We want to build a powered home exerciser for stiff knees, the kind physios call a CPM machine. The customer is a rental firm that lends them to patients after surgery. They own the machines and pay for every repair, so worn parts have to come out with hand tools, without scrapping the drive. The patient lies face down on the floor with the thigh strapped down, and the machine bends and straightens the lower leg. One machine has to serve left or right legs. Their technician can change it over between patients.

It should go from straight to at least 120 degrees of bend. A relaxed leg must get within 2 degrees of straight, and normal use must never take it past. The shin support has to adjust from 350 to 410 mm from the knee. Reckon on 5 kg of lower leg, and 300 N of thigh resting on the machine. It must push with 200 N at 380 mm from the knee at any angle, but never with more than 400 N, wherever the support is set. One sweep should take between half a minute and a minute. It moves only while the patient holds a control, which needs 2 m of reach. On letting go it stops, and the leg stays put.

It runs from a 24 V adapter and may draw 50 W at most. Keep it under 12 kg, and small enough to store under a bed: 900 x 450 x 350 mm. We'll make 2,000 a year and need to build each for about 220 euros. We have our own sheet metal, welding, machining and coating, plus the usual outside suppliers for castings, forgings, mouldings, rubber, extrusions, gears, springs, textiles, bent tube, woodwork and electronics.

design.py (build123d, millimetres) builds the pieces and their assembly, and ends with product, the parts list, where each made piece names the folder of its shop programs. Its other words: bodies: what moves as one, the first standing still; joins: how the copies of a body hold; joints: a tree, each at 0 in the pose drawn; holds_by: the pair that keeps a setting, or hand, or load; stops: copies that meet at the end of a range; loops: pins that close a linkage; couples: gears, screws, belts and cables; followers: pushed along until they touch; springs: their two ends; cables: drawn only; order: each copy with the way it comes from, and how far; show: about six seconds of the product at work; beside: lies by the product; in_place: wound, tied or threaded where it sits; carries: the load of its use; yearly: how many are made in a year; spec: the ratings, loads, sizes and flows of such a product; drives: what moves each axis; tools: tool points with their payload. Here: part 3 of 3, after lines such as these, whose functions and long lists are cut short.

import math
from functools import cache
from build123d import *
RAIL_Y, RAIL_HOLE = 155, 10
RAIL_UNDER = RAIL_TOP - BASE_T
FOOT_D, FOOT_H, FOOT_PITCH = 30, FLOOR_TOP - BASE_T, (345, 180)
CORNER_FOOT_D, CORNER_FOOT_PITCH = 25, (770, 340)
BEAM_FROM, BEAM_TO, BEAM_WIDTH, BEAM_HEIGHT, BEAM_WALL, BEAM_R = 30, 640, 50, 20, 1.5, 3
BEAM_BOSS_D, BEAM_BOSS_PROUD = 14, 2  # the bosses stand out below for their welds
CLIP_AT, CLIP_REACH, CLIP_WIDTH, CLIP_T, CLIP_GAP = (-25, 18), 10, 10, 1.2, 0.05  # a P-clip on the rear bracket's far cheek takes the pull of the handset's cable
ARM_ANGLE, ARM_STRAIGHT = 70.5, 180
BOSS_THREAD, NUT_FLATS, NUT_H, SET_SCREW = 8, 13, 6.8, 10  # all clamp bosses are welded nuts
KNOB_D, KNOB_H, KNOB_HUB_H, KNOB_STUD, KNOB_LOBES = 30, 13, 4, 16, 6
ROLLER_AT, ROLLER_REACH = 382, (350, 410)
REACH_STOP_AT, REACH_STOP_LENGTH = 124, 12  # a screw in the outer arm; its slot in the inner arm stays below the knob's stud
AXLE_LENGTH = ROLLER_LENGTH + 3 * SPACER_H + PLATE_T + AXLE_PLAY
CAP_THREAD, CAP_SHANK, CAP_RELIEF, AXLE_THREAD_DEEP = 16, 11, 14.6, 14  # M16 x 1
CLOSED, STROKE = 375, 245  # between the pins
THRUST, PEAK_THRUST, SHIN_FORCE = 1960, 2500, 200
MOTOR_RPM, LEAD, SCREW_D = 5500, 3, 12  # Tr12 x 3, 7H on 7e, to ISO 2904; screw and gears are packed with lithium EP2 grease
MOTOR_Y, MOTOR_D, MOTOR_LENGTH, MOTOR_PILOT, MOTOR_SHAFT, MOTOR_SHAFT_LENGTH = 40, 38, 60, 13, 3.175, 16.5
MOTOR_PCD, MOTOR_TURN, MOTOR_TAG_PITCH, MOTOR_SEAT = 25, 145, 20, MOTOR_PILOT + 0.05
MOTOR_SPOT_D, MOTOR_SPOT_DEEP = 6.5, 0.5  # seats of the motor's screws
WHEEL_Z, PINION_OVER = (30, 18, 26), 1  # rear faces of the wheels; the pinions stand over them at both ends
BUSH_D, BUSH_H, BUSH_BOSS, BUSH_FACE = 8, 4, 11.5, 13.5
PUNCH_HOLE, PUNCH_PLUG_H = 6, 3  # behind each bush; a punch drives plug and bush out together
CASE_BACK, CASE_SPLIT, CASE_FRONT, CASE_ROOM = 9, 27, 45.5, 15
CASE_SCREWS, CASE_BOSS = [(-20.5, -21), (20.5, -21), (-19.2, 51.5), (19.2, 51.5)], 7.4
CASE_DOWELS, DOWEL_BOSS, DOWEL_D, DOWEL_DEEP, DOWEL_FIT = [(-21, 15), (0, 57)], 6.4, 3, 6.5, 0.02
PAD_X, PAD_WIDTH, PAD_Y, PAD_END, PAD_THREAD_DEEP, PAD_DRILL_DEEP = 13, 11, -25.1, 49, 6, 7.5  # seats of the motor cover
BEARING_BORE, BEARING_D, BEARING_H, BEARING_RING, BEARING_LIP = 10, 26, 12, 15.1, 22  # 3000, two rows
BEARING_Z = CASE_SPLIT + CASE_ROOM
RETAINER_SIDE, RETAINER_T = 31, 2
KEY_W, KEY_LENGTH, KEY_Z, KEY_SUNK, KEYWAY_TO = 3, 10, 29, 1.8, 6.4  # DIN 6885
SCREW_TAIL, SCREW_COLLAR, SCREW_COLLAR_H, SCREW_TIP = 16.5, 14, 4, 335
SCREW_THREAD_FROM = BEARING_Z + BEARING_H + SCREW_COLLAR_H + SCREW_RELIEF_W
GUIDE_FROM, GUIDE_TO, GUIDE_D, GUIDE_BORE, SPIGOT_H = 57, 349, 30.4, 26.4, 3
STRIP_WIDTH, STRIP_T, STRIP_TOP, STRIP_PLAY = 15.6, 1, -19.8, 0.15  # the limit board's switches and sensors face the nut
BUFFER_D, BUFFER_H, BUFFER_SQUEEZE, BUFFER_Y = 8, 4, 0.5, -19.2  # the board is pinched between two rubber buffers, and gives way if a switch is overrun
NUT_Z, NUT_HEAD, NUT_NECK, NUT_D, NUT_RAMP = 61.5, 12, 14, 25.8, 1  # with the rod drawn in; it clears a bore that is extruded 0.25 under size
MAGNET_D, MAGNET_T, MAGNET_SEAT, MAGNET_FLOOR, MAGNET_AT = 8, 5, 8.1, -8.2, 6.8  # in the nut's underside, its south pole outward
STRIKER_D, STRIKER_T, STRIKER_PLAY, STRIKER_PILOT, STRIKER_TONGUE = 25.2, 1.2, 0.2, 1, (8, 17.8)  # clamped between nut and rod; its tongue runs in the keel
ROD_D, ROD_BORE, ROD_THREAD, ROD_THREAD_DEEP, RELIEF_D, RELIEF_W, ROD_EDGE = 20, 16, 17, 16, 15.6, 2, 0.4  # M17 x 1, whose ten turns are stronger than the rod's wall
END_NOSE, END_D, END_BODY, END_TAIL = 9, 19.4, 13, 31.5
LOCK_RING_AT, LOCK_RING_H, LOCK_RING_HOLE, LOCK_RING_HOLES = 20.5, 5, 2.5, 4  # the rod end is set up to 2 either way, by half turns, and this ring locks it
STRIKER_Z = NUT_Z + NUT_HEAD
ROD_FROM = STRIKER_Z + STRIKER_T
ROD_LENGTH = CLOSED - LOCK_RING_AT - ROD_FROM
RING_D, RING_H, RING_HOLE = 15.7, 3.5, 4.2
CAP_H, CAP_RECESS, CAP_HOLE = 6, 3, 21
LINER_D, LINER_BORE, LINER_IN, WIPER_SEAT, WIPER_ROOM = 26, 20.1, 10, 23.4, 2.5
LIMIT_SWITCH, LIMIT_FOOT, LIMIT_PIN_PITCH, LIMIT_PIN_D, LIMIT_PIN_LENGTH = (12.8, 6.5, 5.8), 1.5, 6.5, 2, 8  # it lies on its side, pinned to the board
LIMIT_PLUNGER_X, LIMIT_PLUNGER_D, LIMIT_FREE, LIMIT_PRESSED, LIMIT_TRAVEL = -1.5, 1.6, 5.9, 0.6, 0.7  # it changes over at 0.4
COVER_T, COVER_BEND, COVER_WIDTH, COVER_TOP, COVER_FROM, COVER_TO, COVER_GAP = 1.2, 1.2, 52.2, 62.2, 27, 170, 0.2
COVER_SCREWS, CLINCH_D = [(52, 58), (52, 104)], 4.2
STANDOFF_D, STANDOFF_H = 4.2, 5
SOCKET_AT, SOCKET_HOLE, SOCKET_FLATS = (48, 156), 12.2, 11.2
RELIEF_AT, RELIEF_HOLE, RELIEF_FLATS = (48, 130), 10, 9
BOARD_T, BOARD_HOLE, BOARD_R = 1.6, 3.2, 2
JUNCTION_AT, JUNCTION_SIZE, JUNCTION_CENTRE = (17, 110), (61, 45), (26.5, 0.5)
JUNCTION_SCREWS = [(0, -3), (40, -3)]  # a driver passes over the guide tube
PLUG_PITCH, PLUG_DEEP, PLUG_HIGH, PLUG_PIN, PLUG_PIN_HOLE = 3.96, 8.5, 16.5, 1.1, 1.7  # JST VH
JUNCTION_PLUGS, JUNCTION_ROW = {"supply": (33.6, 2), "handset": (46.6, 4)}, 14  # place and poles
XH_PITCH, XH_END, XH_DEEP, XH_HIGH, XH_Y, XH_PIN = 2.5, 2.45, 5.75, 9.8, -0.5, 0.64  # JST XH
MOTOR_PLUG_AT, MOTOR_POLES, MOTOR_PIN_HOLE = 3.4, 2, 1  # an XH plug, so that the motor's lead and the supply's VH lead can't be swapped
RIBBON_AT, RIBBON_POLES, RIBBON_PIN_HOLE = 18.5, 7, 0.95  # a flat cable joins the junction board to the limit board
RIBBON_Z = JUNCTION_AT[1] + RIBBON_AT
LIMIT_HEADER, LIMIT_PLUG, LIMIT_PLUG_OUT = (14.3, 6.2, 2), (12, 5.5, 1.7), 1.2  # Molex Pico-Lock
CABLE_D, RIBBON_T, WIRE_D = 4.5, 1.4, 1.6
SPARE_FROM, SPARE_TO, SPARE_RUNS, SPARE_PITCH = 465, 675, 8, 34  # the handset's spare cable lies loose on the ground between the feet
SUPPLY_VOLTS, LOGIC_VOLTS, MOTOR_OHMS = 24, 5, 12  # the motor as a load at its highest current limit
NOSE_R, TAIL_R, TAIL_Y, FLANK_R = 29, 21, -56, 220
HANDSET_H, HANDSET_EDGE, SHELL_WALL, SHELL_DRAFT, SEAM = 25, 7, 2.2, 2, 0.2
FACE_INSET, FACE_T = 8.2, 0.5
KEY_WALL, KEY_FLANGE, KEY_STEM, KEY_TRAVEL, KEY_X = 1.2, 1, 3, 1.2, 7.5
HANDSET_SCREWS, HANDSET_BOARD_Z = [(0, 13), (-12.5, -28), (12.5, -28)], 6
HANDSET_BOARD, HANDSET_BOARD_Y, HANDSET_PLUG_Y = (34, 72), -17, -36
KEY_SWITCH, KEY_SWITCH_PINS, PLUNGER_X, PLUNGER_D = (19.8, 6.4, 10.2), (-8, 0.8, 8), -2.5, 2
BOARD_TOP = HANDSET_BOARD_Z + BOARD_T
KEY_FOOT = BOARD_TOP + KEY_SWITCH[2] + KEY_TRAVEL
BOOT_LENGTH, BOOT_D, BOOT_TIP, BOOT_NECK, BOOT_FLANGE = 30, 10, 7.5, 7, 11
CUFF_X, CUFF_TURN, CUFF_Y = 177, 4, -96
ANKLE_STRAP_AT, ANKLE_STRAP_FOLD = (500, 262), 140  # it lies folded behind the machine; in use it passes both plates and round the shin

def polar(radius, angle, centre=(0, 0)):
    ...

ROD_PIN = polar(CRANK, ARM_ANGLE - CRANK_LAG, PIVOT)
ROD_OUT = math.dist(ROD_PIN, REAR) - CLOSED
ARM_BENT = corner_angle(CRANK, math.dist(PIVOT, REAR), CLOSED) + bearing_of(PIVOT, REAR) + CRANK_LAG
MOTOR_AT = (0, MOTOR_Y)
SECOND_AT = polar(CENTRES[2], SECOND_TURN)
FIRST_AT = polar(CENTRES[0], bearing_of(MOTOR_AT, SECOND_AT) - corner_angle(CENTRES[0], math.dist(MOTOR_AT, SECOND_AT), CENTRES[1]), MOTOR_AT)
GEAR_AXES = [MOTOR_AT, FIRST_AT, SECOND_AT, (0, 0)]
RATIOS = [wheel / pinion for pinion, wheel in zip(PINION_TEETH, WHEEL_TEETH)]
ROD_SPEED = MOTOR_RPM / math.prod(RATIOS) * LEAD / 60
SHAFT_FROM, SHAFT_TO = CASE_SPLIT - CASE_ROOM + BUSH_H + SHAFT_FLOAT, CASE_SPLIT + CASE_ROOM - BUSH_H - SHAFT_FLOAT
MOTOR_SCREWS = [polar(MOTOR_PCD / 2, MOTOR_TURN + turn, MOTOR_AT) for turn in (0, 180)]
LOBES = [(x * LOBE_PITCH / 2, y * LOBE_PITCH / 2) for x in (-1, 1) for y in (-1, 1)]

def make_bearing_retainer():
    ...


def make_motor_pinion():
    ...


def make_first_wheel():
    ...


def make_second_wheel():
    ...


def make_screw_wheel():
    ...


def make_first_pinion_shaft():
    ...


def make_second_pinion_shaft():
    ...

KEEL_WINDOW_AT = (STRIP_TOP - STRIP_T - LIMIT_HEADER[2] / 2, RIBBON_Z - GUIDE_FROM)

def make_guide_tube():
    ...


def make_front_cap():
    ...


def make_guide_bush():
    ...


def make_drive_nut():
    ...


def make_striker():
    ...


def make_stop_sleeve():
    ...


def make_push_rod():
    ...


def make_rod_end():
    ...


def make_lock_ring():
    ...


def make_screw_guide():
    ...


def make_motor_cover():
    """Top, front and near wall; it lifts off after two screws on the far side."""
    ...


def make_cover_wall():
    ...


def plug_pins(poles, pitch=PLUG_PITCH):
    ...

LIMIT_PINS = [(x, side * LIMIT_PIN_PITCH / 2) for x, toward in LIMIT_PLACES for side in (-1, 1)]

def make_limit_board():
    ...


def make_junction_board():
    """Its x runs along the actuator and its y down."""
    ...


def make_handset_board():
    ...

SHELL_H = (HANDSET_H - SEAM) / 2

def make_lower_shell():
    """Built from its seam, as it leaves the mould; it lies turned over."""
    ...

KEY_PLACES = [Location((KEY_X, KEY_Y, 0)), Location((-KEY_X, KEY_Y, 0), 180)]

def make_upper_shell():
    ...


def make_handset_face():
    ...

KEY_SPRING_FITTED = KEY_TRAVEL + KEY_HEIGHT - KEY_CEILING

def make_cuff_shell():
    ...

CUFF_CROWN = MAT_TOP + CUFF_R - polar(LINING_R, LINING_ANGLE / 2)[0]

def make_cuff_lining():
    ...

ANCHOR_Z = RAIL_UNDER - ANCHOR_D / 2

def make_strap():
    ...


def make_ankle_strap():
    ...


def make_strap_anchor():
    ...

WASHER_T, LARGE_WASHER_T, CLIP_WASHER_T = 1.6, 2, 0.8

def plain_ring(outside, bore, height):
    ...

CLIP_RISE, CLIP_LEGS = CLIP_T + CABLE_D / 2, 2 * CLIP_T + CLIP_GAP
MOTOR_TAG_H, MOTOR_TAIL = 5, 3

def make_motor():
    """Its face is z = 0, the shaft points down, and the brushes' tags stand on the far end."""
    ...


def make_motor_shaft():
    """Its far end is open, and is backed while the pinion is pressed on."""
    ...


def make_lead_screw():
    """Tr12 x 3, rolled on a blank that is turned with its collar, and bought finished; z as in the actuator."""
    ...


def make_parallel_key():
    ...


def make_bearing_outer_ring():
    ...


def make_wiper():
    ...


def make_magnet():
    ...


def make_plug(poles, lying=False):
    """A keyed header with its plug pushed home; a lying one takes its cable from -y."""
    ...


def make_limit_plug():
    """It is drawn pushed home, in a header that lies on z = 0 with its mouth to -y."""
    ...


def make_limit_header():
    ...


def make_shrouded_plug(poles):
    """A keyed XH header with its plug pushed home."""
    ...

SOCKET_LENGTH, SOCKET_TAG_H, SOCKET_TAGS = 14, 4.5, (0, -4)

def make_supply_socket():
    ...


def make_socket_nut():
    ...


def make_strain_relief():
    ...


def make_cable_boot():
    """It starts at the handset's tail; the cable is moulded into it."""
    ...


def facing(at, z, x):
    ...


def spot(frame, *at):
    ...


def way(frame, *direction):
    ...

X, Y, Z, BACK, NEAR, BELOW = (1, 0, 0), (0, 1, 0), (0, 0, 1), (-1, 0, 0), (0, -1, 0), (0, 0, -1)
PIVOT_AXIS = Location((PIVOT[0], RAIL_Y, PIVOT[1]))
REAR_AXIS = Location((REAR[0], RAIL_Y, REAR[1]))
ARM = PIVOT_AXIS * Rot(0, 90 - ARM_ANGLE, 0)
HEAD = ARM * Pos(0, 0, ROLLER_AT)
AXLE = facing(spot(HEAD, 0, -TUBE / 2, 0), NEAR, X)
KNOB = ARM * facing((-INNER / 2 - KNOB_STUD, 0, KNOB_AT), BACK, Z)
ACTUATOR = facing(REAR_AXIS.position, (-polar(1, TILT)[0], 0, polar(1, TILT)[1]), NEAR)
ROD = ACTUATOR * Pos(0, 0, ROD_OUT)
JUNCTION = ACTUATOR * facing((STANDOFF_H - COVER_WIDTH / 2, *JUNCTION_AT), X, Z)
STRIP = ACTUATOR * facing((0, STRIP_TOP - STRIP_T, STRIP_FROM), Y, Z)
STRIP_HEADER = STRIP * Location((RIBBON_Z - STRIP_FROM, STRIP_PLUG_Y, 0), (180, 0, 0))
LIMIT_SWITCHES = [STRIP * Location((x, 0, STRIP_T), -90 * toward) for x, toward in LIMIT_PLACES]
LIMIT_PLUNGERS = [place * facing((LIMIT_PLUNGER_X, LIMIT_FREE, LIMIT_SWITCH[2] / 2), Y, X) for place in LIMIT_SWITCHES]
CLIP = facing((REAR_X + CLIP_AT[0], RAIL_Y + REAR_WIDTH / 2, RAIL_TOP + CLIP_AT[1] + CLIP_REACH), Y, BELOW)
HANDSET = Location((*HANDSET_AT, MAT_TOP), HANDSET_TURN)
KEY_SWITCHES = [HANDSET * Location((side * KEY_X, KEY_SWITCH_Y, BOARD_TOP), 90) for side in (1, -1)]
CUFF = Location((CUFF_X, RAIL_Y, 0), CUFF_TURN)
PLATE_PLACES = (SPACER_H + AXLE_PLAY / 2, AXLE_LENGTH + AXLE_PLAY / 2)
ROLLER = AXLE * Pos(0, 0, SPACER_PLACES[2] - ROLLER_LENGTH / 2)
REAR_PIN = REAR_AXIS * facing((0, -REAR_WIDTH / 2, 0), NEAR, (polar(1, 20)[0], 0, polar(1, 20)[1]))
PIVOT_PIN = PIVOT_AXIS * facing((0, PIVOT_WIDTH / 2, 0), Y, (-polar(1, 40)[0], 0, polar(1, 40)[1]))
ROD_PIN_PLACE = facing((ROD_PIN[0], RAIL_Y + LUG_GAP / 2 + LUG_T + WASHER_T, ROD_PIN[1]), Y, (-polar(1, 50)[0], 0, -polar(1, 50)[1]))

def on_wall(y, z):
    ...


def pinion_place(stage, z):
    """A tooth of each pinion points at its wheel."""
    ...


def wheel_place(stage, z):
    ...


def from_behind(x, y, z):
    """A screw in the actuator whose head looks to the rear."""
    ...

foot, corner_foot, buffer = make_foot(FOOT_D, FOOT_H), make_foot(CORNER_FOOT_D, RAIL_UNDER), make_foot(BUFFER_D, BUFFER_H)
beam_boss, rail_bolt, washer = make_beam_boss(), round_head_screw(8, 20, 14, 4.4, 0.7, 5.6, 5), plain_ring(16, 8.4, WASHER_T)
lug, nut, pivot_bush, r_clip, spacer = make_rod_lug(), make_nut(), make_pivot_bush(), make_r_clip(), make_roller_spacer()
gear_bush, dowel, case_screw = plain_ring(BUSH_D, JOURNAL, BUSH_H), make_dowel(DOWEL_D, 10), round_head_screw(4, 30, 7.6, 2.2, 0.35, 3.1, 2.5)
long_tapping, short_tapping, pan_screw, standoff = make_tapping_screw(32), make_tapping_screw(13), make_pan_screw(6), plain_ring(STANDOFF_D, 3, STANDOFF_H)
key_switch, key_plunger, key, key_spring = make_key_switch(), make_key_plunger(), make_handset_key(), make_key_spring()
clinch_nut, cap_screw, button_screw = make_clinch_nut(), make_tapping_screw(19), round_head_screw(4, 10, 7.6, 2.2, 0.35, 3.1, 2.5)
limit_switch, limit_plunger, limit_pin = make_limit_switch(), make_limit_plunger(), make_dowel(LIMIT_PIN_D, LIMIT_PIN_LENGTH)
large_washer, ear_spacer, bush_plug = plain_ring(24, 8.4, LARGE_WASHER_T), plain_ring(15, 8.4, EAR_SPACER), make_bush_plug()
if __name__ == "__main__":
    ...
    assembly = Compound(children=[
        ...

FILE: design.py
        *[from_behind(x, y, CASE_BACK) * case_screw for x, y in CASE_SCREWS],  # Case screw
        *[ACTUATOR * Pos(x, y, CASE_SPLIT - 4.5) * dowel for x, y in CASE_DOWELS],  # Dowel
        *[ACTUATOR * Pos(x, y, z) * gear_bush for z in (BEARING_Z - BUSH_H, CASE_SPLIT - CASE_ROOM) for x, y in (FIRST_AT, SECOND_AT)],  # Gear bush
        *[ACTUATOR * Pos(x, y, z) * bush_plug for z in (BEARING_Z, CASE_SPLIT - CASE_ROOM - PUNCH_PLUG_H) for x, y in (FIRST_AT, SECOND_AT)],  # Bush plug
        ACTUATOR * Pos(*MOTOR_AT, CASE_FRONT) * make_motor(),  # Motor-1
        ACTUATOR * Pos(*MOTOR_AT, CASE_FRONT) * make_motor_shaft(),  # Motor shaft-1
        *[from_behind(x, y, BEARING_Z + MOTOR_SPOT_DEEP) * pan_screw for x, y in MOTOR_SCREWS],  # Motor screw, thread lock
        pinion_place(0, WHEEL_Z[0] - PINION_OVER / 2) * make_motor_pinion(),  # Motor pinion-1
        wheel_place(0, WHEEL_Z[0]) * make_first_wheel(),  # First wheel-1
        pinion_place(1, SHAFT_FROM) * make_first_pinion_shaft(),  # First pinion shaft-1
        wheel_place(1, WHEEL_Z[1]) * make_second_wheel(),  # Second wheel-1
        pinion_place(2, SHAFT_FROM) * make_second_pinion_shaft(),  # Second pinion shaft-1
        wheel_place(2, WHEEL_Z[2]) * make_screw_wheel(),  # Screw wheel-1

        wheel_place(2, 0) * make_lead_screw(),  # Lead screw-1
        wheel_place(2, KEY_Z + KEY_LENGTH / 2) * Pos(BEARING_BORE / 2 - KEY_SUNK, 0, 0) * make_parallel_key(),  # Parallel key-1
        ACTUATOR * Pos(0, 0, WHEEL_Z[2] - WASHER_T) * washer,  # Washer-2
        from_behind(0, 0, WHEEL_Z[2] - WASHER_T) * nut,  # Wheel nut, thread lock-1
        ACTUATOR * Pos(0, 0, BEARING_Z) * plain_ring(BEARING_RING, BEARING_BORE, BEARING_H),  # Bearing inner ring-1
        ACTUATOR * Pos(0, 0, BEARING_Z) * make_bearing_outer_ring(),  # Bearing outer ring-1
        ACTUATOR * Pos(0, 0, BEARING_Z - RETAINER_T) * make_bearing_retainer(),  # Bearing retainer-1
        *[from_behind(x, y, BEARING_Z - RETAINER_T) * long_tapping for x, y in LOBES],  # Tube screw
        ACTUATOR * Pos(0, 0, GUIDE_FROM) * make_guide_tube(),  # Guide tube-1
        STRIP * make_limit_board(),  # Limit board-1
        STRIP_HEADER * make_limit_header(),  # Limit header-1
        STRIP_HEADER * make_limit_plug(),  # Limit plug-1
        *[place * limit_switch for place in LIMIT_SWITCHES],  # Limit switch
        *[place * limit_plunger for place in LIMIT_PLUNGERS],  # Limit plunger
        *[STRIP * Pos(x, y, STRIP_T + LIMIT_SWITCH[2] - LIMIT_PIN_LENGTH) * limit_pin for x, y in LIMIT_PINS],  # Switch pin
        ACTUATOR * facing((0, BUFFER_Y, GUIDE_FROM), BELOW, X) * buffer,  # Board buffer-1
        ACTUATOR * Pos(0, BUFFER_Y, GUIDE_TO) * buffer,  # Board buffer-2
        ACTUATOR * Pos(0, 0, SCREW_TIP) * make_screw_guide(),  # Screw guide-1
        ACTUATOR * Pos(0, 0, SCREW_TIP + RING_H) * button_screw,  # Guide screw, thread lock-1
        ROD * Pos(0, 0, NUT_Z) * make_drive_nut(),  # Drive nut-1
        ROD * facing((0, MAGNET_FLOOR, NUT_Z + MAGNET_AT), NEAR, X) * make_magnet(),  # Magnet-1
        ROD * Pos(0, 0, STRIKER_Z) * make_striker(),  # Striker-1
        ROD * Pos(0, 0, ROD_FROM) * make_push_rod(),  # Push rod-1
        ROD * Pos(0, 0, ROD_FROM) * make_stop_sleeve(),  # Stop sleeve-1
        ROD * Location((0, 0, CLOSED - LOCK_RING_AT), 180 / LOCK_RING_HOLES) * make_lock_ring(),  # Lock ring-1
        ROD * Pos(0, 0, CLOSED) * make_rod_end(),  # Rod end-1
        ACTUATOR * Pos(0, 0, GUIDE_TO - LINER_IN) * make_guide_bush(),  # Guide bush-1
        ACTUATOR * Pos(0, 0, GUIDE_TO + CAP_RECESS - WIPER_ROOM / 2) * make_wiper(),  # Rod wiper-1
        ACTUATOR * Pos(0, 0, GUIDE_TO) * make_front_cap(),  # Front cap-1
        *[ACTUATOR * Pos(x, y, GUIDE_TO + CAP_H) * cap_screw for x, y in LOBES],  # Cap screw

        ACTUATOR * make_motor_cover(),  # Motor cover-1
        ACTUATOR * make_cover_wall(),  # Cover wall-1
        *[ACTUATOR * facing((x, PAD_Y - COVER_T, CASE_FRONT), NEAR, X) * pan_screw for x in (-PAD_X, PAD_X)],  # Wall screw, thread lock
        *[on_wall(y, z) * Location((0, 0, -COVER_T), (180, 0, 0)) * clinch_nut for y, z in COVER_SCREWS],  # Clinch nut
        *[on_wall(y, z) * Pos(0, 0, COVER_T) * pan_screw for y, z in COVER_SCREWS],  # Cover screw
        *[JUNCTION * Pos(x, y, -STANDOFF_H) * standoff for x, y in JUNCTION_SCREWS],  # Standoff
        JUNCTION * make_junction_board(),  # Junction board-1
        *[JUNCTION * Pos(x, y, BOARD_T) * pan_screw for x, y in JUNCTION_SCREWS],  # Board screw
        JUNCTION * Pos(MOTOR_PLUG_AT, -JUNCTION_ROW, BOARD_T) * make_shrouded_plug(MOTOR_POLES),  # Motor plug-1
        JUNCTION * Pos(JUNCTION_PLUGS["supply"][0], -JUNCTION_ROW, BOARD_T) * make_plug(2),  # Two-pole plug-1
        JUNCTION * Pos(JUNCTION_PLUGS["handset"][0], -JUNCTION_ROW, BOARD_T) * make_plug(4),  # Four-pole plug-1
        JUNCTION * Pos(RIBBON_AT, -JUNCTION_ROW, BOARD_T) * make_shrouded_plug(RIBBON_POLES),  # Seven-pole plug-1
        on_wall(*SOCKET_AT) * make_supply_socket(),  # Supply socket-1
        on_wall(*SOCKET_AT) * Location((0, 0, -COVER_T), (180, 0, 30)) * make_socket_nut(),  # Socket nut-1
        on_wall(*RELIEF_AT) * make_strain_relief(),  # Strain relief-1

        HANDSET * Location((0, 0, SHELL_H), (0, 180, 0)) * make_lower_shell(),  # Handset lower shell-1
        HANDSET * Pos(0, 0, HANDSET_H - SHELL_H) * make_upper_shell(),  # Handset upper shell-1
        HANDSET * Pos(0, 0, HANDSET_H - FACE_T) * make_handset_face(),  # Handset face-1
        HANDSET * Pos(0, 0, HANDSET_BOARD_Z) * make_handset_board(),  # Handset board-1
        *[place * key_switch for place in KEY_SWITCHES],  # Key switch
        *[place * Pos(PLUNGER_X, 0, KEY_FOOT - BOARD_TOP) * key_plunger for place in KEY_SWITCHES],  # Key plunger
        *[HANDSET * Pos(0, 0, KEY_FOOT) * place * key for place in KEY_PLACES],  # Handset key
        *[place * Pos(PLUNGER_X, 0, KEY_SWITCH[2]) * key_spring for place in KEY_SWITCHES],  # Key spring
        HANDSET * Pos(0, HANDSET_PLUG_Y, BOARD_TOP) * make_plug(4, lying=True),  # Handset plug-1
        HANDSET * facing((0, TAIL_Y - TAIL_R, HANDSET_H / 2), NEAR, X) * make_cable_boot(),  # Cable boot-1
        *[HANDSET * facing((x, y, HANDSET_BOARD_Z - SHELL_WALL), BELOW, X) * short_tapping for x, y in HANDSET_SCREWS],  # Handset screw

        CUFF * Pos(0, CUFF_Y, CUFF_CROWN) * make_cuff_shell(),  # Cuff shell-1
        CUFF * Pos(0, CUFF_Y, CUFF_CROWN) * make_cuff_lining(),  # Cuff lining-1
        CUFF * make_strap(),  # Strap-1
        CUFF * facing((0, 0, ANCHOR_Z), X, Y) * make_strap_anchor(),  # Strap anchor-1
        Location((*ANKLE_STRAP_AT, 0), -90) * make_ankle_strap(),  # Ankle strap-1
    ])


# ---------------------------------------------------------------- the product

def made(name, material, finish, **more):
    return {name: {"folder": name.lower().replace(" ", "_"), "material": material, "finish": finish, **more}}


def bought(name, finish, material, grams, **more):
    return {"bought": name, "finish": finish, "material": material, "grams": grams, **more}


def thread(male, d, pitch, start, end, at=(0, 0)):
    return {"male": male, "d": d, "pitch": pitch, "from": [*at, start], "to": [*at, end]}


def copies(name, count, first=1):
    return [f"{name}-{k}" for k in range(first, first + count)]


def put(names, direction=None, travel=0):
    step = {"put": [names] if isinstance(names, str) else names}
    return {**step, "from": list(direction), "travel": travel} if direction else step


def against(direction, length=1):
    return [-length * a for a in direction]


def along(direction, length):
    return [length * a for a in direction]


def hinge(name, on, moves, at, axis, **more):
    return {"name": name, "type": "hinge", "on": on, "moves": moves, "at": list(at), "axis": list(axis), **more}


def slide(name, on, moves, at, axis, travel, **more):
    return {**hinge(name, on, moves, at, axis, range=travel, **more), "type": "slide"}


def lead(body, frame, *points):
    """Points of a cable in a frame: x, y, z, and the direction where it is set."""
    return [[body, spot(frame, *point[:3]), *[way(frame, *direction) for direction in point[3:]]] for point in points]


def wire(colour, *points):
    return {"d": WIRE_D, "finish": f"{colour} plastic", "through": lead("actuator", ACTUATOR, *points)}


def spare_cable():
    """To and fro on the ground, from the near side to the far one."""
    points, z = [], CABLE_D / 2 + 0.15
    for run in range(SPARE_RUNS):
        y, (start, end, heading) = (run - (SPARE_RUNS - 1) / 2) * SPARE_PITCH, (SPARE_FROM, SPARE_TO, X) if run % 2 else (SPARE_TO, SPARE_FROM, BACK)
        points += [(start, y, z, heading), (end, y, z, heading), (end + heading[0] * SPARE_PITCH / 2, y + SPARE_PITCH / 2, z, Y)]
    return points


def plug_top(name, pole=None):
    at, poles = JUNCTION_PLUGS[name]
    return STANDOFF_H + BOARD_T + PLUG_HIGH - COVER_WIDTH / 2, JUNCTION_AT[0] + JUNCTION_ROW, JUNCTION_AT[1] + at + (0 if pole is None else plug_pins(poles)[pole]), BACK


def motor_plug_top(pole):
    return STANDOFF_H + BOARD_T + XH_HIGH - COVER_WIDTH / 2, JUNCTION_AT[0] + JUNCTION_ROW, JUNCTION_AT[1] + MOTOR_PLUG_AT + plug_pins(MOTOR_POLES, XH_PITCH)[pole], BACK


GREY, SILVER, ZINC, BLACK = "#c6c4ca paint", "aluminium", "zinc steel", "#1e1e20 plastic"
STEEL, GEAR_STEEL, ALUMINIUM, DIE_CAST = "mild steel S235", "case-hardening steel 16MnCr5", "aluminium 6061-T6", "aluminium A380"
MOTOR = "brushed DC motor 38 x 60, 24 V 28 W, 5500 rpm, 1.6 A"
SCREW_BEARING = "double-row angular contact ball bearing 3000-2RS, 10 x 26 x 12"
STAR_KNOB = "star knob 30, M8x16 stud"
PIN_SWITCH = "plunger microswitch 19.8 x 6.4, changeover, silver contacts, 4 A at 30 V DC, 1.5 N, cropped pins"
END_SWITCH = "subminiature microswitch 12.8 x 6.5 x 5.8, changeover, 3 A, right-angle PCB terminals"
PICO_LOCK = "Molex Pico-Lock 1.5 side-entry header and plug, 7 poles, 2.5 A"
FRONT, REARWARD, TOPSIDE, UNDERSIDE = way(ACTUATOR, *Z), way(ACTUATOR, *BELOW), way(ACTUATOR, *Y), way(ACTUATOR, *NEAR)
ARM_OUT, ARM_BACK = way(ARM, *Z), way(ARM, *BACK)
ROD_IN, ROD_FULL = -ROD_OUT, STROKE - ROD_OUT
SHORTEST, LONGEST = (reach - ROLLER_AT for reach in ROLLER_REACH)
ROLLER_MIDDLE = list(ROLLER.position)
WORLD, KEYS, LIMITS = Location(), ("straighten", "bend"), ("bent limit", "straight limit")
UNDER_BASE = [*copies("Foot", 6), *copies("Corner foot", 4)]
JUNCTION_COPIES = ["Motor plug-1", "Two-pole plug-1", "Four-pole plug-1", "Seven-pole plug-1"]
SOCKET_TAG_X = SOCKET_LENGTH + SOCKET_TAG_H - COVER_WIDTH / 2
MOTOR_TAG_Z = CASE_FRONT + MOTOR_LENGTH + MOTOR_TAG_H
RIBBON_LOW, RIBBON_HIGH, RIBBON_SIDE = KEEL_WINDOW_AT[0], JUNCTION_AT[0] + JUNCTION_ROW, 20.5

product = {
    "name": "Electric knee flexion and extension trainer (CPM exerciser)",
    "yearly": 2000,
    "pieces": {
        **made("Base", "structural steel S355", GREY),
        **made("Mat", "foam", "#1b74d8 plastic"),
        **made("Pivot bracket", STEEL, GREY),
        **made("Rear bracket", STEEL, GREY),
        **made("Rail beam", "structural steel S355", GREY),
        **made("Beam boss", STEEL, GREY, threads=[thread(False, BOSS_THREAD, 1.25, 0, BEAM_HEIGHT + BEAM_BOSS_PROUD)]),
        **made("Angle scale", "stainless steel 304", "stainless steel"),
        **made("Outer arm", "structural steel S355", GREY),
        **made("Pivot sleeve", STEEL, GREY),
        **made("Rod lug", "structural steel S355", GREY),
        **made("Inner arm", "stainless steel 304", "stainless steel"),
        **made("Head sleeve", "structural steel S355", GREY),
        **made("Head lid", STEEL, GREY),
        **made("Roller axle", "structural steel S355", GREY, threads=[thread(False, CAP_THREAD, 1, AXLE_LENGTH - AXLE_THREAD_DEEP, AXLE_LENGTH)]),
        **made("Axle cap", "free-cutting steel 11SMnPb30", ZINC, threads=[thread(True, CAP_THREAD, 1, -CAP_SHANK, -RELIEF_W)]),
        **made("Roller spacer", ALUMINIUM, SILVER),
        **made("Strap plate", STEEL, GREY),
        **made("Inner strap plate", STEEL, GREY),
        **made("Foam roller", "foam", "#19191b rubber"),
        **made("Gear case", DIE_CAST, "black paint"),
        **made("Gear cover", DIE_CAST, "black paint"),
        **made("Bearing retainer", "structural steel S355", ZINC),
        **made("Bush plug", ALUMINIUM, SILVER),
        **made("Motor pinion", "alloy steel 42CrMo4", "steel"),
        **made("First wheel", "brass C360", "brass"),
        **made("First pinion shaft", GEAR_STEEL, "steel"),
        **made("Second wheel", GEAR_STEEL, "blackened steel"),
        **made("Second pinion shaft", GEAR_STEEL, "steel"),
        **made("Screw wheel", GEAR_STEEL, "blackened steel"),
        **made("Guide tube", "aluminium 6063-T6", SILVER),
        **made("Drive nut", "phosphor bronze", "bronze",
               threads=[thread(False, SCREW_D, LEAD, 0, NUT_HEAD + NUT_NECK), thread(True, ROD_THREAD, 1, NUT_HEAD + STRIKER_PILOT + RELIEF_W, NUT_HEAD + NUT_NECK)]),
        **made("Striker", "stainless steel 304", "stainless steel"),
        **made("Stop sleeve", "acetal (POM)", "white plastic"),
        **made("Push rod", ALUMINIUM, SILVER,
               threads=[thread(False, ROD_THREAD, 1, 0, ROD_THREAD_DEEP), thread(False, ROD_THREAD, 1, ROD_LENGTH - ROD_THREAD_DEEP, ROD_LENGTH)]),
        **made("Rod end", ALUMINIUM, SILVER, threads=[thread(True, ROD_THREAD, 1, -END_TAIL, -END_BODY - RELIEF_W)]),
        **made("Lock ring", "free-cutting steel 11SMnPb30", ZINC, threads=[thread(False, ROD_THREAD, 1, 0, LOCK_RING_H)]),
        **made("Screw guide", "acetal (POM)", "white plastic"),
        **made("Guide bush", "acetal (POM)", BLACK),
        **made("Front cap", DIE_CAST, "#5d5b58 paint"),
        **made("Motor cover", "steel DC01", GREY),
        **made("Cover wall", "steel DC01", GREY),
        **made("Limit board", "FR4", "green plastic"),
        **made("Junction board", "FR4", "green plastic"),
        **made("Handset board", "FR4", "green plastic"),
        **made("Handset lower shell", "ABS", "#26262b plastic"),
        **made("Handset upper shell", "ABS", "#26262b plastic"),
        **made("Handset face", "PC", "#6c6e70 plastic"),
        **made("Handset key", "ABS", BLACK),
        **made("Key spring", "stainless steel 304", "stainless steel"),
        **made("Cuff shell", "ABS", "#e8e8ee plastic"),
        **made("Cuff lining", "foam", "#1b74d8 plastic"),
        **made("Strap", "fabric", "#161618 fabric"),
        **made("Strap anchor", "stainless steel 304", "stainless steel"),
        **made("Ankle strap", "fabric", "#161618 fabric"),
        "Foot": {"bought": f"FOOT {FOOT_D}x{FOOT_H}"},
        "Corner foot": {"bought": f"FOOT {CORNER_FOOT_D}x{RAIL_UNDER}"},
        "Cable clip": bought("nylon P-clip 4 mm, 10 wide, M4, black", BLACK, "PA6", 0.55, flexible=True),
        "Clip washer": {"bought": "ISO7089 M4"},
        "Clip screw, thread lock": {"bought": "ISO7380 M4x10"},
        "Rail bolt": {"bought": "ISO7380 M8x20", "finish": ZINC},
        "Washer": {"bought": "ISO7089 M8"},
        "Large washer": bought("large washer ISO7093 M8, 24 x 2", ZINC, "steel", 6.2),
        "Ear spacer": bought("round spacer M8 x 4, bore 8.4, outside 15, nylon", "white plastic", "PA6", 0.55),
        "Rear pin": bought("clevis pin ISO2341 B 8 x 70, 2 mm cross hole, C45, zinc-plated", ZINC, "steel C45", 31),
        "Pivot pin": bought("clevis pin ISO2341 B 8 x 50, 2 mm cross hole, C45, zinc-plated", ZINC, "steel C45", 23),
        "Rod pin": bought("clevis pin ISO2341 B 8 x 32, 2 mm cross hole, zinc-plated", ZINC, "steel", 16),
        "R-clip": bought("R-clip 1.6 x 30, for an 8 mm pin, zinc-plated", ZINC, "spring steel", 1.2, flexible=True),
        "Pivot bush": bought("flanged plain bush 8 x 10 x 10, flange 15, plastic", "dark grey plastic", "PA6-GF30", 0.55),
        "Clamp boss": bought("hexagon weld nut M8, 13 across flats, bare steel", GREY, STEEL, 5.2, threads=[thread(False, BOSS_THREAD, 1.25, 0, NUT_H)]),
        "Star knob": bought(STAR_KNOB, BLACK, "PA6", 7),
        "Knob stud": bought(STAR_KNOB, ZINC, "steel", 10, threads=[thread(True, BOSS_THREAD, 1.25, 0, -KNOB_STUD)]),
        "Head set screw": {"bought": f"ISO4026 M8x{SET_SCREW}", "finish": ZINC},
        "Stop screw": {"bought": f"ISO7380 M8x{REACH_STOP_LENGTH}", "finish": ZINC},
        "Case screw": {"bought": "ISO7380 M4x30"},
        "Dowel": {"bought": "ISO2338 3x10"},
        "Gear bush": bought("sintered bronze bush 4 x 8 x 4", "bronze", "sintered bronze", 1),
        "Motor": bought(MOTOR, ZINC, "steel", 255, threads=[thread(False, 3, 0.5, 0, 4, polar(MOTOR_PCD / 2, MOTOR_TURN + turn)) for turn in (0, 180)]),
        "Motor shaft": bought(MOTOR, "steel", "steel", 4.6),
        "Motor screw, thread lock": {"bought": "ISO7045 M3x6"},
        "Lead screw": bought("rolled lead screw Tr12x3, on a turned blank with a 14 collar, ends machined", "steel", "steel C45", 220, threads=[
            thread(True, SCREW_D, LEAD, SCREW_THREAD_FROM, SCREW_TIP), thread(True, 8, 1.25, SCREW_TAIL, WHEEL_Z[2]),
            thread(False, 4, 0.7, SCREW_TIP, SCREW_TIP - 9)]),
        "Parallel key": bought("round-ended key 3 x 3 x 10", "steel", "steel C45", 0.66),
        "Wheel nut, thread lock": {"bought": "ISO4032 M8"},
        "Bearing inner ring": bought(SCREW_BEARING, "steel", "bearing steel 100Cr6", 7),
        "Bearing outer ring": bought(SCREW_BEARING, "steel", "bearing steel 100Cr6", 18),
        "Tube screw": {"bought": "TAPPING 2.9x32"},
        "Cap screw": {"bought": "TAPPING 2.9x19"},
        "Guide screw, thread lock": {"bought": "ISO7380 M4x10"},
        "Rod wiper": {"bought": "ORING 20x2"},
        "Magnet": {"bought": f"MAGNET {MAGNET_D}x{MAGNET_T}"},
        "Limit header": bought(PICO_LOCK, BLACK, "PA6", 0.25),
        "Limit plug": bought(PICO_LOCK, BLACK, "PA6", 0.2),
        "Limit switch": bought(END_SWITCH, BLACK, "PBT-GF30", 0.52),
        "Limit plunger": bought(END_SWITCH, "red plastic", "PBT-GF30", 0.01),
        "Switch pin": {"bought": f"ISO2338 {LIMIT_PIN_D}x{LIMIT_PIN_LENGTH}", "material": "stainless steel 304", "finish": "stainless steel"},
        "Board buffer": {"bought": f"FOOT {BUFFER_D}x{BUFFER_H}"},
        "Wall screw, thread lock": {"bought": "ISO7045 M3x6"},
        "Clinch nut": {"bought": "CLINCH M3"},
        "Cover screw": {"bought": "ISO7045 M3x6"},
        "Standoff": {"bought": "STANDOFF M3x5"},
        "Board screw": {"bought": "ISO7045 M3x6"},
        "Motor plug": bought("JST XH header and plug, 2 poles, 3 A", "white plastic", "PA6", 0.45),
        "Two-pole plug": bought("JST VH header and plug, 2 poles, 10 A", "white plastic", "PA6", 1.2),
        "Four-pole plug": bought("JST VH header and plug, 4 poles, 10 A", "white plastic", "PA6", 2.3),
        "Seven-pole plug": bought("JST XH header and plug, 7 poles, 3 A", "white plastic", "PA6", 1.2),
        "Handset plug": bought("JST VH side-entry header and plug, 4 poles, 10 A", "white plastic", "PA6", 2.3),
        "Supply socket": bought("two-pole DC barrel socket 5.5 x 2.5 for a panel, 24 V 5 A", BLACK, "PA6", 3, threads=[thread(True, 12, 1, 0, -SOCKET_LENGTH)]),
        "Socket nut": bought("panel nut M12x1", ZINC, "steel", 2, threads=[thread(False, 12, 1, 0, 4.3)]),
        "Strain relief": bought("strain relief bushing, hole 10 x 9, round cord 4.5", BLACK, "PA6", 1),
        "Key switch": bought(PIN_SWITCH, BLACK, "PBT-GF30", 1.6),
        "Key plunger": bought(PIN_SWITCH, "red plastic", "acetal (POM)", 0.05),
        "Cable boot": bought("moulded bend relief of the handset cable, cord 4.5", "black rubber", "TPE", 2),
        "Handset screw": {"bought": "TAPPING 2.9x13"},
    },
    "bodies": {
        "frame": ["Base-1"],  # the handset and the cuff lie loose on it
        "arm": ["Outer arm-1", "Pivot sleeve-1", *copies("Pivot bush", 2), *copies("Rod lug", 2), "Clamp boss-1", *copies("Clamp boss", 2, 3), "Stop screw-1",
                "Washer-1", "Rod pin-1", "R-clip-3"],
        "knob": ["Star knob-1", "Knob stud-1"],
        "inner arm": ["Inner arm-1", "Head sleeve-1", "Head lid-1", "Clamp boss-2", "Head set screw-1", "Roller axle-1", *copies("Roller spacer", 3), "Foam roller-1",
                      "Axle cap-1"],  # the cap is tightened on its shoulder, with thread lock
        "inner plate": ["Inner strap plate-1"],
        "outer plate": ["Strap plate-1"],
        "actuator": ["Gear case-1", "Gear cover-1", *copies("Case screw", 4), *copies("Dowel", 2), *copies("Gear bush", 4), *copies("Bush plug", 4), "Motor-1", *copies("Motor screw, thread lock", 2),
                     "Bearing outer ring-1", "Bearing retainer-1", *copies("Tube screw", 4), "Guide tube-1", "Limit board-1", "Limit header-1", "Limit plug-1",
                     *copies("Limit switch", 2), *copies("Switch pin", 4), *copies("Board buffer", 2),
                     "Guide bush-1", "Rod wiper-1", "Front cap-1", *copies("Cap screw", 4), "Motor cover-1", "Cover wall-1", *copies("Cover screw", 2), *copies("Clinch nut", 2),
                     *copies("Wall screw, thread lock", 2), *copies("Standoff", 2),
                     "Junction board-1", *copies("Board screw", 2), *JUNCTION_COPIES, "Supply socket-1", "Socket nut-1", "Strain relief-1"],
        "rod": ["Drive nut-1", "Magnet-1", "Striker-1", "Push rod-1", "Stop sleeve-1", "Lock ring-1", "Rod end-1"],  # the nut's thread in the rod is also locked with adhesive
        "lead screw": ["Lead screw-1", "Screw wheel-1", "Parallel key-1", "Washer-2", "Wheel nut, thread lock-1", "Bearing inner ring-1", "Screw guide-1", "Guide screw, thread lock-1"],
        "second shaft": ["Second pinion shaft-1", "Second wheel-1"],
        "first shaft": ["First pinion shaft-1", "First wheel-1"],
        "rotor": ["Motor shaft-1", "Motor pinion-1"],
        "pivot pin": ["Pivot pin-1", "R-clip-1"],
        "rear pin": ["Rear pin-1", "R-clip-2", "Ear spacer-3"],
        "straighten key": ["Handset key-1"],
        "bend key": ["Handset key-2"],
        "straighten plunger": ["Key plunger-1"],
        "bend plunger": ["Key plunger-2"],
        "bent limit": ["Limit plunger-1"],
        "straight limit": ["Limit plunger-2"],
    },
    "joins": [
        *[[name, "Base-1", "glue"] for name in ("Mat-1", *UNDER_BASE)], ["Angle scale-1", "Pivot bracket-1", "glue"],
        *[[boss, "Rail beam-1", "weld"] for boss in copies("Beam boss", 4)],
        ["R-clip-1", "Pivot pin-1", "clamp"], ["R-clip-2", "Rear pin-1", "clamp"], ["R-clip-3", "Rod pin-1", "clamp"],
        *[[name, "Outer arm-1", "weld"] for name in ("Pivot sleeve-1", *copies("Rod lug", 2), "Clamp boss-1", *copies("Clamp boss", 2, 3))],
        *[[bush, "Pivot sleeve-1", "press"] for bush in copies("Pivot bush", 2)],
        *[[name, "Head sleeve-1", "weld"] for name in ("Head lid-1", "Clamp boss-2", "Roller axle-1")],
        ["Foam roller-1", "Roller axle-1", "press"],
        # Bushes are sold oversize for their seats, and are drawn as fitted
        *[[name, "Gear case-1", "press"] for name in (*copies("Dowel", 2), *copies("Gear bush", 2), *copies("Bush plug", 2))],
        *[[name, "Gear cover-1", "press"] for name in (*copies("Gear bush", 2, 3), *copies("Bush plug", 2, 3))],
        ["Motor pinion-1", "Motor shaft-1", "press"], ["First wheel-1", "First pinion shaft-1", "press"], ["Second wheel-1", "Second pinion shaft-1", "press"],
        ["Magnet-1", "Drive nut-1", "glue"], ["Stop sleeve-1", "Push rod-1", "press"], ["Board buffer-1", "Gear case-1", "glue"], ["Board buffer-2", "Front cap-1", "glue"],
        *[[name, "Limit board-1", "solder"] for name in ("Limit header-1", *copies("Limit switch", 2))],
        *[[pin, f"Limit switch-{k // 2 + 1}", "press"] for k, pin in enumerate(copies("Switch pin", 4))],
        *[[name, "Cover wall-1", "press"] for name in (*copies("Standoff", 2), *copies("Clinch nut", 2))], ["Strain relief-1", "Cover wall-1", "snap"],
        *[[plug, "Junction board-1", "solder"] for plug in JUNCTION_COPIES],
        *[[name, "Handset board-1", "solder"] for name in (*copies("Key switch", 2), "Handset plug-1")],
        ["Handset face-1", "Handset upper shell-1", "glue"], ["Handset lower shell-1", "Mat-1", "rests"],
        ["Cuff lining-1", "Cuff shell-1", "glue"], ["Cuff lining-1", "Mat-1", "rests"],
        ["Strap-1", "Strap anchor-1", "tie"],  # it is wound round the anchor's waist, and sewn to itself along its lap
    ],
    "joints": [
        # The limit switches stop the knee at these figures. On each machine the rod end is set, with 5 kg on the roller, to the last half turn
        # (0.8 degree) that does not pass straight. Beyond straight, in mm of stroke: the foam brushes the ground at 0.9 to 1.1, by the arm's length;
        # the stop sleeve ends the stroke at 1; the arm would reach the front rail bolt only at 2.2.
        hinge("knee", "frame", "arm", PIVOT_AXIS.position, NEAR, range=[ARM_BENT - ARM_ANGLE, ARM_STRAIGHT - ARM_ANGLE]),
        hinge("rock", "frame", "actuator", REAR_AXIS.position, Y),
        slide("stroke", "actuator", "rod", spot(ROD, 0, 0, CLOSED), FRONT, [ROD_IN, ROD_FULL]),
        *[hinge(name, "actuator", name, spot(ACTUATOR, *at, CASE_SPLIT), FRONT) for name, at in zip(("rotor", "first shaft", "second shaft", "lead screw"), GEAR_AXES)],
        {**hinge("knob", "arm", "knob", KNOB.position, ARM_BACK, range=[0, 8 * 360], pitch=1.25, comes_out=True), "type": "screw"},
        # The stop screw ends the telescope on both sides; it is taken out only for a changeover
        slide("telescope", "arm", "inner arm", HEAD.position, ARM_OUT, [SHORTEST, LONGEST], after={"knob": 360}, holds_by=["Knob stud-1", "Inner arm-1"]),
        *[hinge(name, "inner arm", name, spot(AXLE, 0, 0, z), Y, slack=True) for name, z in zip(("inner plate", "outer plate"), PLATE_PLACES)],
        *[hinge(name, "frame", name, place.position, Y) for name, place in (("pivot pin", PIVOT_AXIS), ("rear pin", REAR_AXIS))],
        *[slide(f"{name} {part}", "frame", f"{name} {part}", spot(place, PLUNGER_X, 0, KEY_SWITCH[2]), BELOW, [0, KEY_TRAVEL], **more)
          for name, place in zip(KEYS, KEY_SWITCHES) for part, more in (("key", {"holds_by": "hand"}), ("plunger", {}))],
        *[slide(name, "actuator", name, place.position, way(place, *BELOW), [0, LIMIT_TRAVEL]) for name, place in zip(LIMITS, LIMIT_PLUNGERS)],
    ],
    "stops": [{"joint": "telescope", "at": end, "between": ["Inner arm-1", "Stop screw-1"]} for end in (SHORTEST, LONGEST)],
    "loops": [{"between": ["rod", "arm"], "at": [ROD_PIN[0], RAIL_Y, ROD_PIN[1]], "axis": list(Y)}],
    "couples": [
        {"follows": "lead screw", "drive": "stroke", "ratio": -360 / LEAD, "between": ["Lead screw-1", "Drive nut-1"]},
        {"follows": "second shaft", "drive": "lead screw", "ratio": -RATIOS[2], "between": ["Second pinion shaft-1", "Screw wheel-1"]},
        {"follows": "first shaft", "drive": "second shaft", "ratio": -RATIOS[1], "between": ["First pinion shaft-1", "Second wheel-1"]},
        {"follows": "rotor", "drive": "first shaft", "ratio": -RATIOS[0], "between": ["Motor pinion-1", "First wheel-1"]},
    ],
    "followers": [*[{"joint": f"{name} plunger", "between": [f"Key plunger-{k}", f"Handset key-{k}"], "toward": -1} for k, name in enumerate(KEYS, 1)],
                  *[{"joint": name, "between": [f"Limit plunger-{k}", "Striker-1"], "toward": -1} for k, name in enumerate(LIMITS, 1)]],
    "springs": [{"copy": f"Key spring-{k}", "from": ["frame", spot(place, PLUNGER_X, 0, KEY_SWITCH[2])],
                 "to": [f"{name} key", spot(place, PLUNGER_X, 0, KEY_SWITCH[2] + KEY_SPRING_FITTED)]} for k, (name, place) in enumerate(zip(KEYS, KEY_SWITCHES), 1)],

    # Rated: 0.048 N m at 1.6 A, through 54.9 : 1 and the greased screw, 35% in all. Peak: the current limit of 1.95 A, given only in the last 4 to 7 degrees before straight.
    # The speed is the motor's at 24 V; after diodes and cable the rod makes 5.3 mm/s at the mid range's limit, and 4.7 at the rated thrust.
    "drives": [{"joint": "stroke", "by": ["Motor-1", "Motor shaft-1"], "rated": THRUST, "peak": PEAK_THRUST, "speed": round(ROD_SPEED, 1)}],
    "tools": [{"on": "Foam roller-1", "at": ROLLER_MIDDLE, "payload_kg": 5}],
    # Supply: 24 V 4 A from a mains adapter (left out), through the barrel socket to the junction board's supply plug, a fuse that holds 1.85 A and trips at 3.7,
    # a series diode and a surge diode. A regulator on that board gives 5 V 45 mA to the sensors and the bridge's inputs.
    # Handset: 2.9 m of four-core cable, 0.34 mm2, free for 2.5 m from the boot to its only clip. Each key's changeover holds its line on ground, and puts 24 V on it while
    # it is held. Only those two lines feed the bridge with the motor's current; without them it gets 35 mA at most, and the motor needs 150 to turn.
    # Motor: two wires of 0.33 mm2 and a 3 A plug from the junction board's DRV8874 bridge (6 A peak), which holds every start and every stall to the current limit, 0.8 to 1.95 A.
    # No two plugs on that board are alike: supply VH 2 poles, handset VH 4, motor XH 2, limit board XH 7.
    # Straighten pulls IN2 low, so OUT1 puts plus on the red wire: the motor turns clockwise, seen on its shaft, and pushes the rod out. Bend pulls IN1 low and draws it in.
    # With no key or a broken core the bridge shorts the motor; with both keys it lets it go.
    # Limit board: a flat cable of 0.2 mm2. Three cores lead the red wire's current through both limit switches; a diode at each lets the rod back off.
    # Three more feed the ten Hall switches and bring back the current limit as 1 to 2.5 V: open or on ground it is nil, and on 5 V the bridge is shut down.
    # There is no brake, encoder, fan or stop button: the screw locks itself, and a released key cuts the drive's supply.
    "cables": [
        {"d": CABLE_D, "finish": "black rubber", "through": [
            *lead("frame", HANDSET, (0, HANDSET_PLUG_Y + 2 - PLUG_HIGH, BOARD_TOP + PLUG_DEEP / 2, NEAR), (0, TAIL_Y - TAIL_R + 6, HANDSET_H / 2, NEAR),
                  (0, TAIL_Y - TAIL_R - BOOT_LENGTH, HANDSET_H / 2, NEAR)),
            *lead("frame", WORLD, (702, -170, 34.5), (705, -186, 32.8), (714, -196, 24), (724, -196, 10.5), (731, -182, 3.2), (722, -142, 2.4), *spare_cable(),
                  (692, 180, 2.4, Y), (662, 206, 2.4, BACK), (625, 204, 14), (602, 197, 44)),
            *lead("frame", CLIP, (0, -CLIP_WIDTH, CLIP_RISE, Y), (0, CLIP_WIDTH, CLIP_RISE, Y)),
            *lead("frame", WORLD, (515, 196, 48), (485, 202, 34, BACK), (457, 203, 52)),
            *lead("actuator", ACTUATOR, (-47, -10, RELIEF_AT[1] - 4), (-46, RELIEF_AT[0] - 14, RELIEF_AT[1], Y), (-32, *RELIEF_AT, X), (-10, *RELIEF_AT, X), (4, *RELIEF_AT, X), (19, 39.5, 143), (4, *plug_top("handset")[1:]), plug_top("handset"))]},
        *[wire(colour, (SOCKET_TAG_X, SOCKET_AT[0], SOCKET_AT[1] - tag, X), (3, 48, SOCKET_AT[1] - tag - 3), (6, 38, 143 - tag), plug_top("supply", pole))
          for pole, (colour, tag) in enumerate(zip(("red", "black"), SOCKET_TAGS))],
        wire("red", (0, MOTOR_Y - MOTOR_TAG_PITCH / 2, MOTOR_TAG_Z, Z), (6, 24, MOTOR_TAG_Z + 6), (14, 25, MOTOR_TAG_Z + 3), (10, 32, MOTOR_TAG_Z + 1), motor_plug_top(0)),
        wire("black", (0, MOTOR_Y + MOTOR_TAG_PITCH / 2, MOTOR_TAG_Z, Z), (6, 46, MOTOR_TAG_Z + 7), (8, 36, MOTOR_TAG_Z + 6), motor_plug_top(1)),
        {"d": RIBBON_T, "finish": "grey plastic", "through": [
            *lead("actuator", STRIP_HEADER, (0, -LIMIT_HEADER[1] / 2 - LIMIT_PLUG_OUT, LIMIT_HEADER[2] / 2, NEAR)),
            *lead("actuator", ACTUATOR * Pos(RIBBON_SIDE, 0, RIBBON_Z), (-9, RIBBON_LOW, 0, X), (0, RIBBON_LOW + 9, 0, Y), (0, RIBBON_HIGH - 9, 0, Y), (-9, RIBBON_HIGH, 0, BACK)),
            *lead("actuator", JUNCTION, (RIBBON_AT, -JUNCTION_ROW, BOARD_T + XH_HIGH, BELOW))]},
    ],
    "order": [
        {"group": "arm", "steps": [put("Outer arm-1"), put("Pivot sleeve-1", Y, 40), put(copies("Rod lug", 2), against(ARM_BACK), 20), put("Clamp boss-1", ARM_BACK, 20),
                                   put("Clamp boss-3", Y, 20), put("Clamp boss-4", NEAR, 20),
                                   put("Pivot bush-1", NEAR, 15), put("Pivot bush-2", Y, 15)]},
        {"group": "head", "steps": [put("Head sleeve-1"), put("Head lid-1", ARM_OUT, 10), put("Clamp boss-2", ARM_BACK, 20), put("Roller axle-1", NEAR, 20),
                                    *[put(name, NEAR, AXLE_LENGTH + 5) for name in ("Roller spacer-1", "Inner strap plate-1", "Roller spacer-2", "Foam roller-1", "Roller spacer-3")],
                                    put("Strap plate-1", NEAR, 10), put("Axle cap-1", NEAR, 20), put("Inner arm-1", against(ARM_OUT), 60), put("Head set screw-1", ARM_BACK, 20)]},
        {"group": "motor", "steps": [put(["Motor-1", "Motor shaft-1"]), put("Motor pinion-1", REARWARD, 15)]},
        {"group": "nut", "steps": [put("Drive nut-1"), put("Magnet-1", UNDERSIDE, 10)]},
        {"group": "rod", "steps": [put("Push rod-1"), put("Stop sleeve-1", REARWARD, 25)]},
        {"group": "screw", "steps": [put("Lead screw-1"), put("@nut", FRONT, SCREW_TIP), put("Screw guide-1", FRONT, 10), put("Guide screw, thread lock-1", FRONT, 15),
                                     put("Striker-1", FRONT, ROD_LENGTH), put("@rod", FRONT, ROD_LENGTH)]},
        {"group": "limits", "steps": [put("Limit board-1"), put("Limit header-1", UNDERSIDE, 10), *[put([f"Limit switch-{k}", f"Limit plunger-{k}"], TOPSIDE, 10) for k in (1, 2)],
                                      put(copies("Switch pin", 4), TOPSIDE, 15)]},
        {"group": "front cap", "steps": [put("Front cap-1"), put("Board buffer-2", REARWARD, 10)]},
        {"group": "rod end", "steps": [put("Rod end-1"), put("Lock ring-1", REARWARD, 20)]},
        # The limit board and the screw slide in together, with the striker between the two switches
        {"group": "tube", "steps": [put("Guide tube-1"), put(["@limits", "@screw"], REARWARD, CLOSED), put("Limit plug-1", NEAR, 20)]},
        {"group": "first shaft", "steps": [put("First pinion shaft-1"), put("First wheel-1", FRONT, 20)]},
        {"group": "second shaft", "steps": [put("Second pinion shaft-1"), put("Second wheel-1", REARWARD, 20)]},
        {"group": "gear cover", "steps": [put("Gear cover-1"), put(copies("Gear bush", 2, 3), FRONT, 20), put(copies("Bush plug", 2, 3), REARWARD, 10)]},
        {"group": "junction", "steps": [put("Junction board-1"), put(JUNCTION_COPIES, NEAR, 10)]},
        {"group": "cover wall", "steps": [put("Cover wall-1"), put(copies("Standoff", 2), Y, 10), put(copies("Clinch nut", 2), NEAR, 10), put("Supply socket-1", Y, 25),
                                          put("Socket nut-1", NEAR, 25), put("Strain relief-1", Y, 15), put("@junction", NEAR, 25), put(copies("Board screw", 2), NEAR, 20)]},
        {"group": "actuator", "steps": [
            put("Gear case-1"), put([*copies("Gear bush", 2), *copies("Dowel", 2)], REARWARD, 20), put(copies("Bush plug", 2), FRONT, 10), put(["Bearing inner ring-1", "Bearing outer ring-1"], REARWARD, 30),
            put("@motor", FRONT, 25), put(copies("Motor screw, thread lock", 2), REARWARD, 25), put("Bearing retainer-1", REARWARD, 20), put("Board buffer-1", FRONT, 10), put("@tube", FRONT, 40),
            put(copies("Tube screw", 4), REARWARD, 50), {"put": ["Parallel key-1"], "path": [along(way(wheel_place(2, 0), *X), 3), along(REARWARD, 25)]},
            put("@first shaft", REARWARD, 25), put("Screw wheel-1", REARWARD, 30), put("Washer-2", REARWARD, 15), put("Wheel nut, thread lock-1", REARWARD, 15),
            put("@second shaft", REARWARD, 35), put("@gear cover", REARWARD, 25), put(copies("Case screw", 4), REARWARD, 40),
            *[put(name, FRONT, 80) for name in ("Guide bush-1", "Rod wiper-1", "@front cap")], put(copies("Cap screw", 4), FRONT, 25), put("@rod end", FRONT, 20),
            put("@cover wall", Y, 50), put(copies("Wall screw, thread lock", 2), UNDERSIDE, 15), put("Motor cover-1", TOPSIDE, 95), put(copies("Cover screw", 2), Y, 15)]},
        {"group": "handset board", "steps": [put("Handset board-1"), put(["Key switch-1", "Key plunger-1"], Z, 10), put(["Key switch-2", "Key plunger-2"], Z, 10), put("Handset plug-1", Z, 10)]},
        {"group": "handset", "steps": [put("Handset upper shell-1"), put("Handset face-1", Z, 10), put(copies("Handset key", 2), BELOW, 20), put(copies("Key spring", 2), BELOW, 20),
                                       put("Cable boot-1", BELOW, 15), put("@handset board", BELOW, 20), put("Handset lower shell-1", BELOW, 20), put(copies("Handset screw", 3), BELOW, 20)]},
        {"group": "cuff", "steps": [put("Cuff shell-1"), put("Cuff lining-1", BELOW, 20)]},
        {"group": "beam", "steps": [put("Rail beam-1"), put(copies("Beam boss", 4), BELOW, 30)]},
        put("Base-1"), put(UNDER_BASE, BELOW, 20), put("Mat-1", Z, 20),
        put("@cuff", Z, 30), put("Strap anchor-1", BELOW, 30), {"put": ["Strap-1"], "in_place": "threaded"}, put("@beam", BELOW, 30),
        put(["Pivot bracket-1", "Rear bracket-1"], Z, 20), put("Angle scale-1", NEAR, 10), put(copies("Large washer", 2), Z, 90), put(copies("Rail bolt", 4), Z, 90),
        put("@arm", Z, 60), put("Pivot pin-1", Y, 60), put("R-clip-1", way(PIVOT_PIN, *BACK), 14),
        put("@actuator", (0.7, 0, 0.7), 120), put(copies("Ear spacer", 2), REARWARD, 60),
        put("Rear pin-1", NEAR, 80), put("Ear spacer-3", Y, 20), put("R-clip-2", way(REAR_PIN, *BACK), 30),
        put("Washer-1", Y, 20), put("Rod pin-1", Y, 40), put("R-clip-3", way(ROD_PIN_PLACE, *BACK), 30),
        put("@head", ARM_OUT, 150), put("Stop screw-1", Y, 25), put(["Star knob-1", "Knob stud-1"], ARM_BACK, 25), put("@handset", Z, 30), put("Ankle strap-1", Z, 30),
        *[put(name, Y, 20) for name in ("Cable clip-1", "Clip washer-1", "Clip screw, thread lock-1")],
    ],
    "show": [
        {"move": {"knob": 360}, "seconds": 0.3}, {"move": {"telescope": -30}, "seconds": 0.5}, {"move": {"knob": 0}, "seconds": 0.3},
        {"move": {"bend key": KEY_TRAVEL}, "seconds": 0.2}, {"move": {"stroke": ROD_IN}, "seconds": 0.6, "steady": True},
        {"move": {"bend key": 0, "straighten key": KEY_TRAVEL}, "seconds": 0.2}, {"move": {"stroke": ROD_FULL}, "seconds": 2.2, "steady": True},
        {"move": {"straighten key": 0, "bend key": KEY_TRAVEL}, "seconds": 0.2}, {"move": {"stroke": 0}, "seconds": 1.8, "steady": True},
        {"move": {"bend key": 0}, "seconds": 0.2},
    ],
    "beside": ["Ankle strap-1"],
    "carries": [{"on": ["Foam roller-1"], "newtons": 50}, {"on": ["Mat-1"], "newtons": 300}],  # the weights of the lower leg and of the thigh
    "spec": {
        "grams": 9400,
        "volts": SUPPLY_VOLTS, "watts": 50,
        # A stiff knee pushes on the roller, and the strapped thigh returns that force to the base
        "loads": [{"on": "Foam roller-1", "newtons": SHIN_FORCE, "way": ARM_BACK, "at": ROLLER_MIDDLE}],
        "work": [{"drive": "stroke", "by": "motor", "out": "knee", "travel": round(ARM_STRAIGHT - ARM_BENT), "newtons": SHIN_FORCE * ROLLER_AT, "rated": THRUST}],
    },
}
